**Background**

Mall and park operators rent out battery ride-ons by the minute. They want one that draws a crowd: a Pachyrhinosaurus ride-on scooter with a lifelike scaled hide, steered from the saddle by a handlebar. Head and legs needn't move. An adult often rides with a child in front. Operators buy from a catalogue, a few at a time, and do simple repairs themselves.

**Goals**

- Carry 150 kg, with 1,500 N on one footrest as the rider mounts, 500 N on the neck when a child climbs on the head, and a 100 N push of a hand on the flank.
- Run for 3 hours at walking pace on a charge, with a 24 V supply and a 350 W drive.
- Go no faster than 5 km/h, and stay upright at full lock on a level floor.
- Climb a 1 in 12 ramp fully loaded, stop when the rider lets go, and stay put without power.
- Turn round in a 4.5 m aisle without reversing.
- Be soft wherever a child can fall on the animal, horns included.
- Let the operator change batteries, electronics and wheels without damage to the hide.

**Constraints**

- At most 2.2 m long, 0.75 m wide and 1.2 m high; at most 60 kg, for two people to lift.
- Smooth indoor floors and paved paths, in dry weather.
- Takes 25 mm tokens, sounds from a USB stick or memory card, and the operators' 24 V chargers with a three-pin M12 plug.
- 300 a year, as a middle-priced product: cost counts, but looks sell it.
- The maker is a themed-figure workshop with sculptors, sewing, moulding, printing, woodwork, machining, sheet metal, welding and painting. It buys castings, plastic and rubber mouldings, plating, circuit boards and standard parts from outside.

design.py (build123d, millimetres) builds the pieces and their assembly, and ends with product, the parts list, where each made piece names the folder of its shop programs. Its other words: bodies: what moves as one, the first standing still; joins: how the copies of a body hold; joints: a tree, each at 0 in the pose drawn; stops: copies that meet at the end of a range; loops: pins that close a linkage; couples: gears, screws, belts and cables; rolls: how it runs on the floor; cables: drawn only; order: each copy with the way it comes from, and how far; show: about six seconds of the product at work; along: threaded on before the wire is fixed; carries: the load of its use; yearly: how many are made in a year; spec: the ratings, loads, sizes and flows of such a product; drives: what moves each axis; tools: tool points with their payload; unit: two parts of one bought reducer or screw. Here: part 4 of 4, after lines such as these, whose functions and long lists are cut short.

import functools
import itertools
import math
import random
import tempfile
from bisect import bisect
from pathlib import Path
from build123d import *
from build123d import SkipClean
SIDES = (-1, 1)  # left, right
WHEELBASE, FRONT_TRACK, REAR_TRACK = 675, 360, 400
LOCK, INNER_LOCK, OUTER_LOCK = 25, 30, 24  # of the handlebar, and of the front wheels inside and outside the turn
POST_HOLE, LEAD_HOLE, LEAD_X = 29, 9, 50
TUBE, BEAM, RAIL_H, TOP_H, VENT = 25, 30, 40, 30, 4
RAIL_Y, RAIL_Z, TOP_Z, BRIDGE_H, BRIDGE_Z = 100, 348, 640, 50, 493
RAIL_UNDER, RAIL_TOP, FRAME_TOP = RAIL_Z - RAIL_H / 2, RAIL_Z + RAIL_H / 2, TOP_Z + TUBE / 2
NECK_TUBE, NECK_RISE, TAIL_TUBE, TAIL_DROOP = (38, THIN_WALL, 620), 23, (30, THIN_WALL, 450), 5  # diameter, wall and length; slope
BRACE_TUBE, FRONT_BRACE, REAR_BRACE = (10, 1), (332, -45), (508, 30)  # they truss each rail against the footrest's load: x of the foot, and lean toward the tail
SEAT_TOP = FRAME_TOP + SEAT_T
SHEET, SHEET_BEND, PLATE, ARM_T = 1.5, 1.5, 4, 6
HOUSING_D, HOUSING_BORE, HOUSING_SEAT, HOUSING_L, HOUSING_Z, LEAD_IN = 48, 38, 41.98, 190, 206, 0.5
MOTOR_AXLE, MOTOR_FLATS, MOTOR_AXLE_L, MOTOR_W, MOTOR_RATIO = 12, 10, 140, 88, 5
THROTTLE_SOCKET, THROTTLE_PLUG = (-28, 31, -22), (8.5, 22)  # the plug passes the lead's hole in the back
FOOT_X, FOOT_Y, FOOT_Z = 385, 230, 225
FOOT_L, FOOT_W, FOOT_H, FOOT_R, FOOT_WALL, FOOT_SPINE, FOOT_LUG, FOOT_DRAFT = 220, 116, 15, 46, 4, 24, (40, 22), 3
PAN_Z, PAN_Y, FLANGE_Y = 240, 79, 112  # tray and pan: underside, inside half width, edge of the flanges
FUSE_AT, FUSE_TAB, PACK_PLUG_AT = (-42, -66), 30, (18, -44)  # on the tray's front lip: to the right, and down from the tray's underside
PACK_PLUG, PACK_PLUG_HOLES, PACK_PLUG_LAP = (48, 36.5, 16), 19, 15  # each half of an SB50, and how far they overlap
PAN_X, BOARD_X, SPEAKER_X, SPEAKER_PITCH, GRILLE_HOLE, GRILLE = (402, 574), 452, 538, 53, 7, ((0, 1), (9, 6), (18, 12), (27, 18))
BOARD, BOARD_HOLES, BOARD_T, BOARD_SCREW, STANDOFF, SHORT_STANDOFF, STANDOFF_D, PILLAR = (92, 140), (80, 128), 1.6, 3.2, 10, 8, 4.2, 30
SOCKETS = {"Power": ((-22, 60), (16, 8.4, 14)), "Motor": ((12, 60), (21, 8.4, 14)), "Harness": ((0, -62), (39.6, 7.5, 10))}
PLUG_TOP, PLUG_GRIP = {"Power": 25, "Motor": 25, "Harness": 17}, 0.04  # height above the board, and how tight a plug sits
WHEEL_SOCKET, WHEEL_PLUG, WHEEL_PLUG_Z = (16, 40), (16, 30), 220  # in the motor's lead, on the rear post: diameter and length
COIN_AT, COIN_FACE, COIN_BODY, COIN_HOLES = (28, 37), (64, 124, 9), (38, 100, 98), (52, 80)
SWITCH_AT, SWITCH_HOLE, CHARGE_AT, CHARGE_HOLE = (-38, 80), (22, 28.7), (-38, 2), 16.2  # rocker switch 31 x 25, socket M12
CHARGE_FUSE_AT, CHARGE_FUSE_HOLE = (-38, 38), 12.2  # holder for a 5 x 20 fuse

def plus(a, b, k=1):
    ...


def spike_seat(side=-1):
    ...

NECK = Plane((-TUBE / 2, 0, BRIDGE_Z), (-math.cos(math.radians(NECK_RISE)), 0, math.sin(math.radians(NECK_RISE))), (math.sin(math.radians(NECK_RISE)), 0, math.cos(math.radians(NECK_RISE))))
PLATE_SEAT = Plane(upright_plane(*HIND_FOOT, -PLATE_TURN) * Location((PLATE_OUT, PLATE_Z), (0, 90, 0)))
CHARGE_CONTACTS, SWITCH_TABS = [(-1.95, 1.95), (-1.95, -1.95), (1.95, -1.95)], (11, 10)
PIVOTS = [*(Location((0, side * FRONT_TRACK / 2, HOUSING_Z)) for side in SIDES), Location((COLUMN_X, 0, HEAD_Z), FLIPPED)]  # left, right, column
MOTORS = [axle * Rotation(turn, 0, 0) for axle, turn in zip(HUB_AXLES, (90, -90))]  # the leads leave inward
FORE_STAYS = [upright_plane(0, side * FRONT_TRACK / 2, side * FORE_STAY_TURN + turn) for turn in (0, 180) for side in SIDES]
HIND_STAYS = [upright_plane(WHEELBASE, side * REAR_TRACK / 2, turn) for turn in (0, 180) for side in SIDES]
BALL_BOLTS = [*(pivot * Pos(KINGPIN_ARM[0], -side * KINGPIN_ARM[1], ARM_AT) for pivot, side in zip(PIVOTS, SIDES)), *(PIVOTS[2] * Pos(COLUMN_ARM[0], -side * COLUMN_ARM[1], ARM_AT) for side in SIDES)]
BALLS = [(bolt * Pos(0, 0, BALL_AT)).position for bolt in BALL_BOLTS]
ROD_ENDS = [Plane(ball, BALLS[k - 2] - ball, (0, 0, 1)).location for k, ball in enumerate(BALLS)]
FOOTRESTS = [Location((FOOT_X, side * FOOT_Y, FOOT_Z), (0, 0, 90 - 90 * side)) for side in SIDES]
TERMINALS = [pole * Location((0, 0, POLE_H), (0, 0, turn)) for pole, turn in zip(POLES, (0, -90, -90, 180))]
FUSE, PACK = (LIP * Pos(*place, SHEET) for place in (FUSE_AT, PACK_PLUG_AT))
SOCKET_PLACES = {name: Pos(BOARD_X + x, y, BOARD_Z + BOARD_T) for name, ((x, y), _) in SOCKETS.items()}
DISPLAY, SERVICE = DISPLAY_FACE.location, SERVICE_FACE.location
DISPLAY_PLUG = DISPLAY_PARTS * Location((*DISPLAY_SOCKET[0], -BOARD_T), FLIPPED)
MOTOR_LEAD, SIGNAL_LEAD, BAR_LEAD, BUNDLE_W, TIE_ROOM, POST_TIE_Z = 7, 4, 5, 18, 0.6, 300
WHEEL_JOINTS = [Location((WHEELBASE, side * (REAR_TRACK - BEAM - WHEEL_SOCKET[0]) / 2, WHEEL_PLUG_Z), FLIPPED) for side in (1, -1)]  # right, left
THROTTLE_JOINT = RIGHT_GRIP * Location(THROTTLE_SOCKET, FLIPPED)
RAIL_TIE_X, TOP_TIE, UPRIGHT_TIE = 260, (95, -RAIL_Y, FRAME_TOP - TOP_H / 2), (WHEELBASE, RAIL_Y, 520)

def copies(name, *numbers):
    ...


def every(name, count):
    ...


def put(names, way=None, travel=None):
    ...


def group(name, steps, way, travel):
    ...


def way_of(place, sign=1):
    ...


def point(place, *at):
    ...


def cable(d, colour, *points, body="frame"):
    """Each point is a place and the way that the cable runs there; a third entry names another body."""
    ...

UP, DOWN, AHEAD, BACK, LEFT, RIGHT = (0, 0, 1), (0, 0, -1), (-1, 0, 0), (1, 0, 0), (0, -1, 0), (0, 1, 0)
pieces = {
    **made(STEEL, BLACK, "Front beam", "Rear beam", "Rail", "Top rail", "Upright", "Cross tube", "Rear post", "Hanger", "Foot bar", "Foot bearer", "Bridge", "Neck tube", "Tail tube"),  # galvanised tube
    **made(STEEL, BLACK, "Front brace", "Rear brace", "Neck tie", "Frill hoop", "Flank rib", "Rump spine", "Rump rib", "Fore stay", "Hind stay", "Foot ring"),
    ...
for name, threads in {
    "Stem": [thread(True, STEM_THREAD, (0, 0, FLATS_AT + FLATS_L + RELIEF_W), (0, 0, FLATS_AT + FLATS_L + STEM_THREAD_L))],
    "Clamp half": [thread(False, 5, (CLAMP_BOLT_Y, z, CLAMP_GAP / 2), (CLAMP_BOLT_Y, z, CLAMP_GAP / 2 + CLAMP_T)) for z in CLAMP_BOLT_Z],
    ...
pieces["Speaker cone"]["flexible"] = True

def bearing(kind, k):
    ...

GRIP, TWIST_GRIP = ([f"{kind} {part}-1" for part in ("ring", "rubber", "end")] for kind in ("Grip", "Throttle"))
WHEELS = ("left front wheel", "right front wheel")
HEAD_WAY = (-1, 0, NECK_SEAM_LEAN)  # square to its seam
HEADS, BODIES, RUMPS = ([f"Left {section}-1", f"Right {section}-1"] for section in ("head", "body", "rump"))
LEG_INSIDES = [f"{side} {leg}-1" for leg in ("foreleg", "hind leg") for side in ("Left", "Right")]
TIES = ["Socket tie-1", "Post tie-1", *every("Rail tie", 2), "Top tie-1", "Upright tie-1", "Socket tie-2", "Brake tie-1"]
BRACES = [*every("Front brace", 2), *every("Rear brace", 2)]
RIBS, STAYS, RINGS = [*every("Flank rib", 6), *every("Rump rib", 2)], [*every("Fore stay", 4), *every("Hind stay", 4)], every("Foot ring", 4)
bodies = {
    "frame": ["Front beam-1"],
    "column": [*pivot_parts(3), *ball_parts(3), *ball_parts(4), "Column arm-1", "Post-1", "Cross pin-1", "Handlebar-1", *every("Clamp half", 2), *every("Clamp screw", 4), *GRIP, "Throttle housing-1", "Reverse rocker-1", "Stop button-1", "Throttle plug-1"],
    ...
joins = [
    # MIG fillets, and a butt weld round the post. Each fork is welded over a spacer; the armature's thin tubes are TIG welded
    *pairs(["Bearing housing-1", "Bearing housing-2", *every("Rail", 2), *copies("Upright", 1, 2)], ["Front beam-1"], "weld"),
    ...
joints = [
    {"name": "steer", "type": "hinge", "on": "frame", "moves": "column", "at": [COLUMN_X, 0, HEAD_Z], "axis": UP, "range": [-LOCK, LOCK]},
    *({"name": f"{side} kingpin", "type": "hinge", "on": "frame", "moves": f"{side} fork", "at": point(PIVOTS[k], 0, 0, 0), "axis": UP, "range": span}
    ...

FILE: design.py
def idler_steps(k):
    """The wheel is built aside, and goes up into its fork between the side spacers."""
    wheel = [put([f"Wheel hub-{k}", f"Tyre-{k}"]), put(bearing("Wheel", 2 * k - 1), RIGHT, 20), put([f"Wheel spacer-{k}"], LEFT, 50), put(bearing("Wheel", 2 * k), LEFT, 20),
             put([f"Side spacer-{2 * k - 1}"], RIGHT, 10), put([f"Side spacer-{2 * k}"], LEFT, 10)]
    return [*group(WHEELS[k - 1], wheel, DOWN, 100), put([f"Axle washer-{2 * k - 1}"], LEFT, 10), put([f"Axle bolt-{k}"], LEFT, 100), put([f"Axle washer-{2 * k}"], RIGHT, 30), put([f"Axle nut-{k}"], RIGHT, 30)]


def pivot_steps(k, arm, *welded):
    """Bearings into the housing, pressed by both rings: the first to its shoulder, the second to the spacer. Then the welded stem, the arm, and its nut, tightened to 30 N m."""
    out, back = way_of(PIVOTS[k - 1]), way_of(PIVOTS[k - 1], -1)
    return [put(bearing("Steering", 2 * k - 1), back, 20), put([f"Bearing spacer-{k}"], out, HOUSING_L), put(bearing("Steering", 2 * k), out, 20),
            *group(f"stem {k}", [put([f"Stem-{k}"]), *(put(names, back, 20) for names in welded)], back, HOUSING_L + 40),
            *(put([name], out, 35) for name in (f"Collar-{k}", arm, f"Stem washer-{k}", f"Stem nut-{k}"))]


def tie_rod_steps(k):
    along = {j: tuple(-Plane(ROD_ENDS[j - 1]).x_dir) for j in (k, k + 2)}
    rod = [put([f"Tie rod-{k}"]), *(step for j in along for step in (put([f"Jam nut-{j}"], along[j], 25), put([f"Rod end-{j}", f"Ball-{j}"], along[j], 20)))]
    bolts = [put([f"Ball {name}-{j}"], way_of(BALL_BOLTS[j - 1], sign), travel) for j in along for name, sign, travel in (("bolt", -1, 36), ("nut", 1, 20))]
    way_in = {"put": [f"@tie rod {k}"], "path": [[40, 0, 0], [0, SIDES[k - 1] * 300, 0]]}
    return [*(put([f"Ball spacer-{j}"], way_of(BALL_BOLTS[j - 1]), 10) for j in along), {"group": f"tie rod {k}", "steps": rod}, way_in, *bolts]


def half_steps(k, name, way):
    return group(name, [put([BODIES[k]]), put([HEADS[k]], HEAD_WAY, 60), put([RUMPS[k]], BACK, 40)], way, 330)


order = [  # screws without a lock nut or a spring washer go in with thread locker
    put(["Front beam-1"]), put(["Bearing housing-1"], LEFT, 30), put(["Bearing housing-2"], RIGHT, 30), put(every("Rail", 2), BACK, 30), put(["Rear beam-1"], BACK, 30),
    put(["Beam cap-1"], LEFT, 20), put(["Beam cap-2"], RIGHT, 20),
    put([*every("Rear post", 2), *every("Hanger", 2)], DOWN, 30), put([*every("Motor crown", 2), "Foot bar-1"], DOWN, 30),
    put([*every("Motor cheek", 4), *every("Foot bearer", 2)], DOWN, 30), put(every("Upright", 4), UP, 30),
    put(["Bridge-1"], BACK, 40), put(["Head lug-1"], DOWN, 20), put(["Head lug-2"], UP, 20), put(["Stop pin-1"], UP, 110), put(["Bearing housing-3"], BACK, 40),
    put(["Neck tube-1"], AHEAD, 30), put(["Tail tube-1"], BACK, 30), put(every("Top rail", 2), UP, 40), put(every("Cross tube", 2), UP, 40),
    put(BRACES[::2], LEFT, 30), put(BRACES[1::2], RIGHT, 30),
    put(["Neck tie-1", "Rump spine-1"], UP, 30), put(["Frill hoop-1"], UP, 60), put(RIBS[::2], LEFT, 30), put(RIBS[1::2], RIGHT, 30),
    *(put([name], tuple(Plane(place).x_dir), 20) for name, place in zip(STAYS, FORE_STAYS + HIND_STAYS)), put(RINGS, DOWN, 20),
    put(every("Rivet nut", 12), DOWN, 20), put(every("Rivet nut", 20)[12:], UP, 20),
    put(copies("Tube plug", 1, 2), AHEAD, 20), put(copies("Tube plug", 3, 4), BACK, 20),
    *(step for k in (1, 2) for step in pivot_steps(k, f"Kingpin arm-{k}", [f"Fork crown-{k}"], copies("Fork cheek", 2 * k - 1, 2 * k))),
    *pivot_steps(3, "Column arm-1", ["Post-1"]), *tie_rod_steps(1), *tie_rod_steps(2),
    *idler_steps(1), *idler_steps(2), *(put([f"Motor {part}-{k}" for part in ("stator", "brake", "rotor", "shell", "tyre")], DOWN, 100) for k in (1, 2)),
    *(put([f"Motor {name}-{k}"], way, 30) for k, way in ((1, LEFT), (2, RIGHT), (3, RIGHT), (4, LEFT)) for name in ("washer", "nut")),
    *group("display", [put(["Display panel-1"]), put(every("Short standoff", 4), LEFT, 15),
                       *group("display board", [put(["Display board-1"]), put(["Readout-1", "USB socket-1", "Card socket-1", *every("Key", 4)], LEFT, 15), put(["Display socket-1"], RIGHT, 15)], RIGHT, 20),
                       put([*copies("Small screw", 9, 10, 11, 12), "Display plug-1"], RIGHT, 15)], LEFT, 150),
    *group("service", [put(["Service panel-1"]), put(["Charge socket-1"], LEFT, 20), put(["Charge socket nut-1", "Charge fuse-1", "Main switch-1", "Coin acceptor-1"], RIGHT, 105),
                       put(["Charge fuse nut-1"], LEFT, 35), put(["Cash case-1", "Cash drawer-1"], RIGHT, 100), put(every("Panel screw", 6), LEFT, 15)], RIGHT, 150),
    *({"put": copies("Rail screw", k + j, k + j + 2), "path": [[0, 0, up * 30], [0, -side * 50, 0], [0, 0, 300]]} for k, up in ((9, -1), (13, 1)) for j, side in enumerate(SIDES)),
    put(["Wheel socket-1"], LEFT, 20), put(["Wheel socket-2"], RIGHT, 20), {"put": TIES, "in_place": "tied"}, put(every("Wheel plug", 2), DOWN, 20),  # the whole harness is laid now, with the throttle's plug standing out above the back
    put(["Seat board-1"], UP, 20), put(every("Seat screw", 4), UP, 30),
    *half_steps(0, "left half", LEFT), *half_steps(1, "right half", RIGHT), *(put([name], DOWN, 380) for name in LEG_INSIDES),
    *(put([f"Spike-{k}"], tuple(spike_seat(side).z_dir), 30) for k, side in enumerate(SIDES, 1)),
    put(["Eye-1", "Pupil-1"], LEFT, 30), put(["Eye-2", "Pupil-2"], RIGHT, 30), put(["Display flap-1"], LEFT, 40), put(["Rating plate-1"], tuple(PLATE_SEAT.z_dir), 10),
    *group("battery pack", [put(["Battery tray-1"]), put(["Stud-1"], RIGHT, 15), put(["Stud-2"], LEFT, 15), put(["Stud-3", *every("Pack stud", 2)], BACK, 30),
                            put(["Fuse holder-1", "Pack socket-1"], AHEAD, 30), put(["Stud nut-3", *every("Pack nut", 2)], AHEAD, 15),
                            *(put([f"Battery-{k}", *copies("Battery pole", 2 * k - 1, 2 * k)], UP, 110) for k in (1, 2)), put(["Battery strap-1"], UP, 140),
                            put(["Stud nut-1"], LEFT, 15), put(["Stud nut-2"], RIGHT, 15), *(put(every(name, 4), UP, 15) for name in ("Ring terminal", "Pole washer", "Pole screw", "Pole boot"))], DOWN, 260),
    put(every("Rail screw", 4), DOWN, 20),
    *group("controller", [put(["Controller pan-1"]), put(every("Standoff", 8), DOWN, 15), put(["Speaker-1", "Speaker cone-1"], UP, 100),
                          put(["Heat block-1"], UP, 100), put(every("Block screw", 2), DOWN, 15), put(["Gap pad-1"], UP, 100),
                          *group("controller board", [put(["Controller board-1"]), put([f"{name} socket-1" for name in SOCKETS], UP, 20)], UP, 100),
                          put(every("Pillar", 4), UP, 15), put(["Controller lid-1"], UP, 100), put([*every("Small screw", 8), *(f"{name} plug-1" for name in SOCKETS)], UP, 40)], DOWN, 170),
    put(copies("Rail screw", 5, 6, 7, 8), DOWN, 20),
    *group("handlebar", [put(["Handlebar-1"]), put(GRIP, LEFT, 140), put(["Throttle housing-1", "Reverse rocker-1", "Stop button-1", *TWIST_GRIP], RIGHT, 170)], UP, 30),
    put(["Cross pin-1"], BACK, 40), put(["Clamp half-1"], AHEAD, 20), put(["Clamp half-2"], BACK, 20), put(copies("Clamp screw", 1, 2), AHEAD, 30), put(copies("Clamp screw", 3, 4), BACK, 30),
    put(["Throttle plug-1"], LEFT, 20),
    put(["Footrest-1"], LEFT, 120), put(["Footrest-2"], RIGHT, 120), put(every("Footrest washer", 6), DOWN, 35), put(every("Footrest bolt", 6), DOWN, 50),
    put(["Pack plug-1"], RIGHT, 20),  # last, so that nothing is live before
]

# Supply rails
#   24 V, 20 A peak: two 12 V 20 Ah batteries in series, 20 A fuse, pack plug, first pole of the main switch, XT60 plug; 2.5 mm2. It feeds the bridge, and a suppressor diode clamps it.
#   Keyed 24 V, 1.7 A while the brakes are released: 3 A fuse on the controller, second pole of the main switch, stop button; 0.5 mm2, and 0.25 mm2 in the handlebar lead, spliced in beside the harness plug.
#     It feeds the brakes' coils and both converters, so switch and button each cut the drive and let the brakes in, even when the wheel generates.
#     An electrolytic capacitor at the converters damps the switch's leads.
#   Charging, 3 A: M12 socket, 0.5 mm2, 4 A fuse, 2.5 mm2 to the switch's live tab, and back through the pack's fuse.
#   12 V, 1 A: step-down converter on the controller; gate drivers and coin acceptor.
#   5 V, 1 A: step-down converter on the controller; processor, radio receiver, amplifier, display board, throttle and Hall sensors.
#     What leaves the board passes a resettable 0.75 A fuse, against a short in the open USB socket or in the throttle's lead.
# Loads and inputs
#   Hub motor: six-transistor bridge with a shunt in each leg, read both ways, so that driving and braking are both held to 20 A; motor lead, wheel plug, MR60 plug.
#   Both hubs' brakes, 0.5 A each: one transistor on the controller, held off by a resistor, and pulsed to half voltage once they are released. The bridge slows the ride when the throttle is let go or the handset stops it, and the brakes then hold it;
#     they also fall in with the switch, the stop button, a fuse, a plug, a flat battery or the processor's watchdog. Brake, three Hall sensors and thermistor: wheel plug, signal lead, harness plug.
#     Of the left hub only the brake is connected, by a lead of its own that joins the other brake's at the harness plug; the other poles of its wheel socket stay empty.
#   Throttle and reverse switch: processor inputs; throttle plug, handlebar lead, harness plug.
#   Coin acceptor: pulse input; coin lead, harness plug. Third pin of the charging socket: drive lock-out; harness plug.
#   Display, keys and sound player: display lead, harness plug. Loudspeaker: 2.5 W amplifier; two leads with push-on terminals, harness plug.
# The leads to the controller have the slack to let it down out of the belly, where its plugs are pulled. The motor's own lead lets it drop out of the foot.
WIRE, THIN = 3.6, 1.6
LUGS = [(point(place, 17.8, 0, 2), tuple(Plane(place).x_dir)) for place in TERMINALS]
FUSE_IN, FUSE_OUT = (point(FUSE, x, FUSE_TAB, 12) for x in (-8, 8))
PACK_IN, PACK_OUT = ([point(PACK, x, y, PACK_PLUG[2] / 2) for y in (8, -8)] for x in (-PACK_PLUG[0] / 2, 1.5 * PACK_PLUG[0] - PACK_PLUG_LAP))  # plus, minus
SWITCH_IN, SWITCH_OUT, KEY_IN, KEY_OUT = (point(SERVICE * Pos(SWITCH_AT), u * SWITCH_TABS[0] / 2, v * SWITCH_TABS[1] / 2, -26) for u in (1, -1) for v in SIDES)
CHARGE_FUSE_IN, CHARGE_FUSE_OUT = (point(SERVICE, CHARGE_FUSE_AT[0], CHARGE_FUSE_AT[1] + v, -30) for v in (-3, 3))
CHARGE_PINS = [point(SERVICE * Pos(CHARGE_AT), *contact, -SHEET - 13) for contact in CHARGE_CONTACTS]


def plug_top(name, x, y=0):
    return point(SOCKET_PLACES[name], x, y, PLUG_TOP[name])


def down_the_upright(d, aside):
    """A lead of the service panel, outside the brace, through its tie and forward again."""
    x, y, z = plus(UPRIGHT_TIE, (-(TUBE + d + TIE_ROOM) / 2, aside, 0))
    return ((x - 70, y + 35, z + 70), BACK), ((x, y, z), DOWN), ((x - 70, y - 50, z - 75), (-1, -0.6, 0))


def along_the_rail(d, y):
    """Through the tie on a rail, and on past the brace's foot, on its inner side."""
    return ((RAIL_TIE_X, y, RAIL_TOP + (d + TIE_ROOM) / 2), BACK), ((FRONT_BRACE[0] - 20, y - math.copysign(14, y), RAIL_TOP + 12), (1, 0, 0.4))


def up_the_post(d, aside, side=1):
    """From the wheel socket through the tie above it, and forward over the frame."""
    x, y = WHEELBASE + aside, (REAR_TRACK - BEAM - d - TIE_ROOM) / 2
    return ((point(WHEEL_JOINTS[side < 0], aside, 0, -WHEEL_SOCKET[1]), UP), ((x, side * y, POST_TIE_Z), UP),
            ((x - 45, side * (y - 18), 345), (-1, -0.5 * side, 1.2)), ((x - 80, side * (122 + aside), 402), (-0.7, -side, 0.6)))


cables = [
    cable(WIRE, "black", LUGS[1], (LUGS[2][0], RIGHT)),
    cable(WIRE, "red", LUGS[0], ((164, -64, 385), DOWN), ((166, -72, 305), DOWN), (FUSE_IN, RIGHT)),
    cable(WIRE, "red", (FUSE_OUT, RIGHT), (PACK_IN[0], RIGHT)),
    cable(WIRE, "black", LUGS[3], ((164, 40, 385), (0, -1, -1)), ((172, -26, 316), DOWN), (PACK_IN[1], RIGHT)),
    cable(WIRE, "red", (PACK_OUT[0], RIGHT), ((172, 132, 335), UP), ((215, 106, 385), (1, -0.2, 0)), *along_the_rail(WIRE, RAIL_Y + 2), ((355, 88, 425), (0.6, 0, 1)), ((430, 100, 520), (1, 0.6, 0.4)), (SWITCH_IN, RIGHT)),
    cable(WIRE, "red", (SWITCH_OUT, LEFT), ((464, 140, 568), (0.3, -1, 0.6)), *down_the_upright(WIRE, 7), ((480, 40, 440), AHEAD), (plug_top("Power", 3.6), DOWN)),
    cable(WIRE, "black", (PACK_OUT[1], RIGHT), ((172, 122, 335), UP), ((215, 100, 380), (1, -0.2, 0)), *along_the_rail(WIRE, RAIL_Y - 2), ((370, 83, 402), (1, -0.1, 0.4)), ((440, 40, 430), (1, -0.4, 0)),
          ((490, 20, 395), DOWN), ((450, 40, 355), (-1, 0.5, -0.3)), (plug_top("Power", -3.6), DOWN)),
    *(cable(THIN, "orange", (tab, LEFT), ((478, 145 + k, 560 + k), (0.4, -1, 0.6)), *down_the_upright(THIN, k), ((505, -34 + k, 440), (-1, -0.6, 0)), (plug_top("Harness", -18, k), DOWN))
      for tab, k in ((KEY_IN, 1), (KEY_OUT, 3))),
    cable(THIN, "red", (CHARGE_PINS[0], LEFT), ((460, 182, 480), UP), (CHARGE_FUSE_IN, RIGHT)),
    cable(WIRE, "red", (CHARGE_FUSE_OUT, LEFT), ((456, 176, 518), UP), ([SWITCH_IN[0] + 2, *SWITCH_IN[1:]], RIGHT)),
    cable(THIN, "black", (CHARGE_PINS[1], LEFT), ((480, 100, 455), (0.6, -1, 0)), ((505, 40, 400), DOWN), ((450, 52, 345), (-1, 0.2, -0.3)), (plug_top("Power", -3.6, 2.8), DOWN)),
    cable(THIN, "yellow", (CHARGE_PINS[2], LEFT), ((436, 140, 510), UP), *down_the_upright(THIN, -1.5), ((510, -30, 450), (-1, -0.6, 0)), (plug_top("Harness", 4, 2), DOWN)),
    *(cable(MOTOR_LEAD, "black", (point(motor, 0, 0, MOTOR_AXLE_L / 2), (0, -side, 0)), ((WHEELBASE, side * 107, 85), UP), ((WHEELBASE, side * 138, 142), (0, side, 0.6)), (point(joint, 0, 0, WHEEL_PLUG[1]), UP))
      for side, motor, joint in zip((1, -1), MOTORS, WHEEL_JOINTS)),
    cable(MOTOR_LEAD, "black", *up_the_post(MOTOR_LEAD, 2), ((535, 55, 420), (-1, -0.6, -0.3)), (plug_top("Motor", 0), DOWN)),
    cable(SIGNAL_LEAD, "black", *up_the_post(SIGNAL_LEAD, -3.7), ((520, 0, 420), (-0.5, -1, -0.2)), (plug_top("Harness", 16), DOWN)),
    cable(SIGNAL_LEAD, "black", *up_the_post(SIGNAL_LEAD, 0, -1), ((530, -62, 420), (-1, 0.1, -0.4)), (plug_top("Harness", 9.5, 1.6), DOWN)),
    cable(BAR_LEAD, "black", (point(THROTTLE_JOINT, 0, 0, THROTTLE_PLUG[1]), LEFT, "column"), ((44, -4, 834), DOWN, "column"), ((LEAD_X, 0, 780), DOWN),
          ((LEAD_X, 0, 735), DOWN), ((LEAD_X, 0, 660), DOWN), ((LEAD_X - 5, -45, 620), LEFT), (plus(TOP_TIE, (0, (TUBE + BAR_LEAD + TIE_ROOM) / 2, 0)), BACK),
          ((150, -80, 570), DOWN), ((195, -98, 420), (0.6, -0.1, -1)), *along_the_rail(BAR_LEAD, -RAIL_Y), ((400, -84, 425), (1, 0.2, 0)), (plug_top("Harness", -13), DOWN)),
    cable(5, "grey", (point(DISPLAY_PLUG, 0, 0, 10), RIGHT), ((445, -110, 480), (0.1, 1, 0)), ((446, -62, 420), DOWN), (plug_top("Harness", -7), DOWN)),
    cable(SIGNAL_LEAD, "grey", (point(SERVICE, COIN_AT[0], COIN_AT[1] + 20, -COIN_BODY[2]), LEFT), ((420, 90, 560), (1, 0, 1)), *down_the_upright(SIGNAL_LEAD, -5.5), ((500, -42, 450), (-1, -0.6, 0)), (plug_top("Harness", -1), DOWN)),
    *(cable(THIN, colour, ((SPEAKER_X + x, -30, PAN_Z + STANDOFF + 20), LEFT), ((SPEAKER_X - 30 + x, -60 - x, 305), (-1, 0, 0.5)), (plug_top("Harness", 8 + x, -2), DOWN))
      for x, colour in ((-3, "red"), (3, "black"))),
]

product = {
    "name": "Dinosaur ride-on scooter", "yearly": 300, "pieces": pieces, "bodies": bodies, "joins": joins, "joints": joints, "order": order, "cables": cables,
    "stops": [{"joint": "steer", "at": side * LOCK, "between": ["Column arm-1", "Stop pin-1"]} for side in SIDES],
    "loops": [{"between": [f"{side} tie rod", f"{side} fork"], "at": list(BALLS[k]), "axis": UP} for k, side in enumerate(("left", "right"))],
    "couples": [{"follows": "motor rotor", "drive": "drive wheel", "ratio": -MOTOR_RATIO, "between": ["Motor rotor-1", "Motor shell-1"], "unit": True}],  # the left hub is geared likewise, but drives nothing
    # 1 N m an ampere at the wheel, held to 4 km/h; the winding runs out of voltage at 5. At full lock that is 0.13 g sideways at most, and with 150 kg on it the ride tips at 0.23 g.
    # A ramp of 1 in 12 asks 12 N m with that load, up to 14 with the idle hub's drag, and each brake holds 15.
    "drives": [{"joint": "drive wheel", "by": ["Motor stator-1", "Motor rotor-1"], "rated": 13, "peak": 19, "speed": 1060, "brake": True}],
    "rolls": {"along": AHEAD, "wheels": [*zip(WHEELS, every("Tyre", 2)), ["left rear wheel", "Motor tyre-2"], ["drive wheel", "Motor tyre-1"]], "driven_by": "drive wheel"},
    "tools": [{"on": "Seat board-1", "at": [FOOT_X, 0, SEAT_TOP], "payload_kg": 150}],
    "carries": [{"on": ["Seat board-1"], "newtons": 1500}],
    "spec": {"size": [2000, 650, None], "grams": 54000, "volts": 24, "watts": 350, "run_hours": 3,
             "loads": [{"on": "Footrest-1", "newtons": 1500, "way": DOWN, "at": point(FOOTRESTS[0], 0, 0, FOOT_H)},  # the rider mounts, and a child climbs on the head
                       {"on": "Neck tube-1", "newtons": 500, "way": DOWN, "at": point(NECK.location, 475, 0, NECK_TUBE[0] / 2)}]},
    "show": [{"move": {"throttle": 45}, "seconds": 0.4}, {"move": {"drive wheel": 540}, "seconds": 1.4},
             {"move": {"drive wheel": 720, "steer": LOCK}, "seconds": 1}, {"move": {"drive wheel": 900, "steer": -LOCK}, "seconds": 1.2},
             {"move": {"steer": 0, "throttle": 0}, "seconds": 0.6}, {"move": {"throttle": 30, "drive wheel": 0}, "seconds": 1.8}, {"move": {"throttle": 0}, "seconds": 0.3}],
}
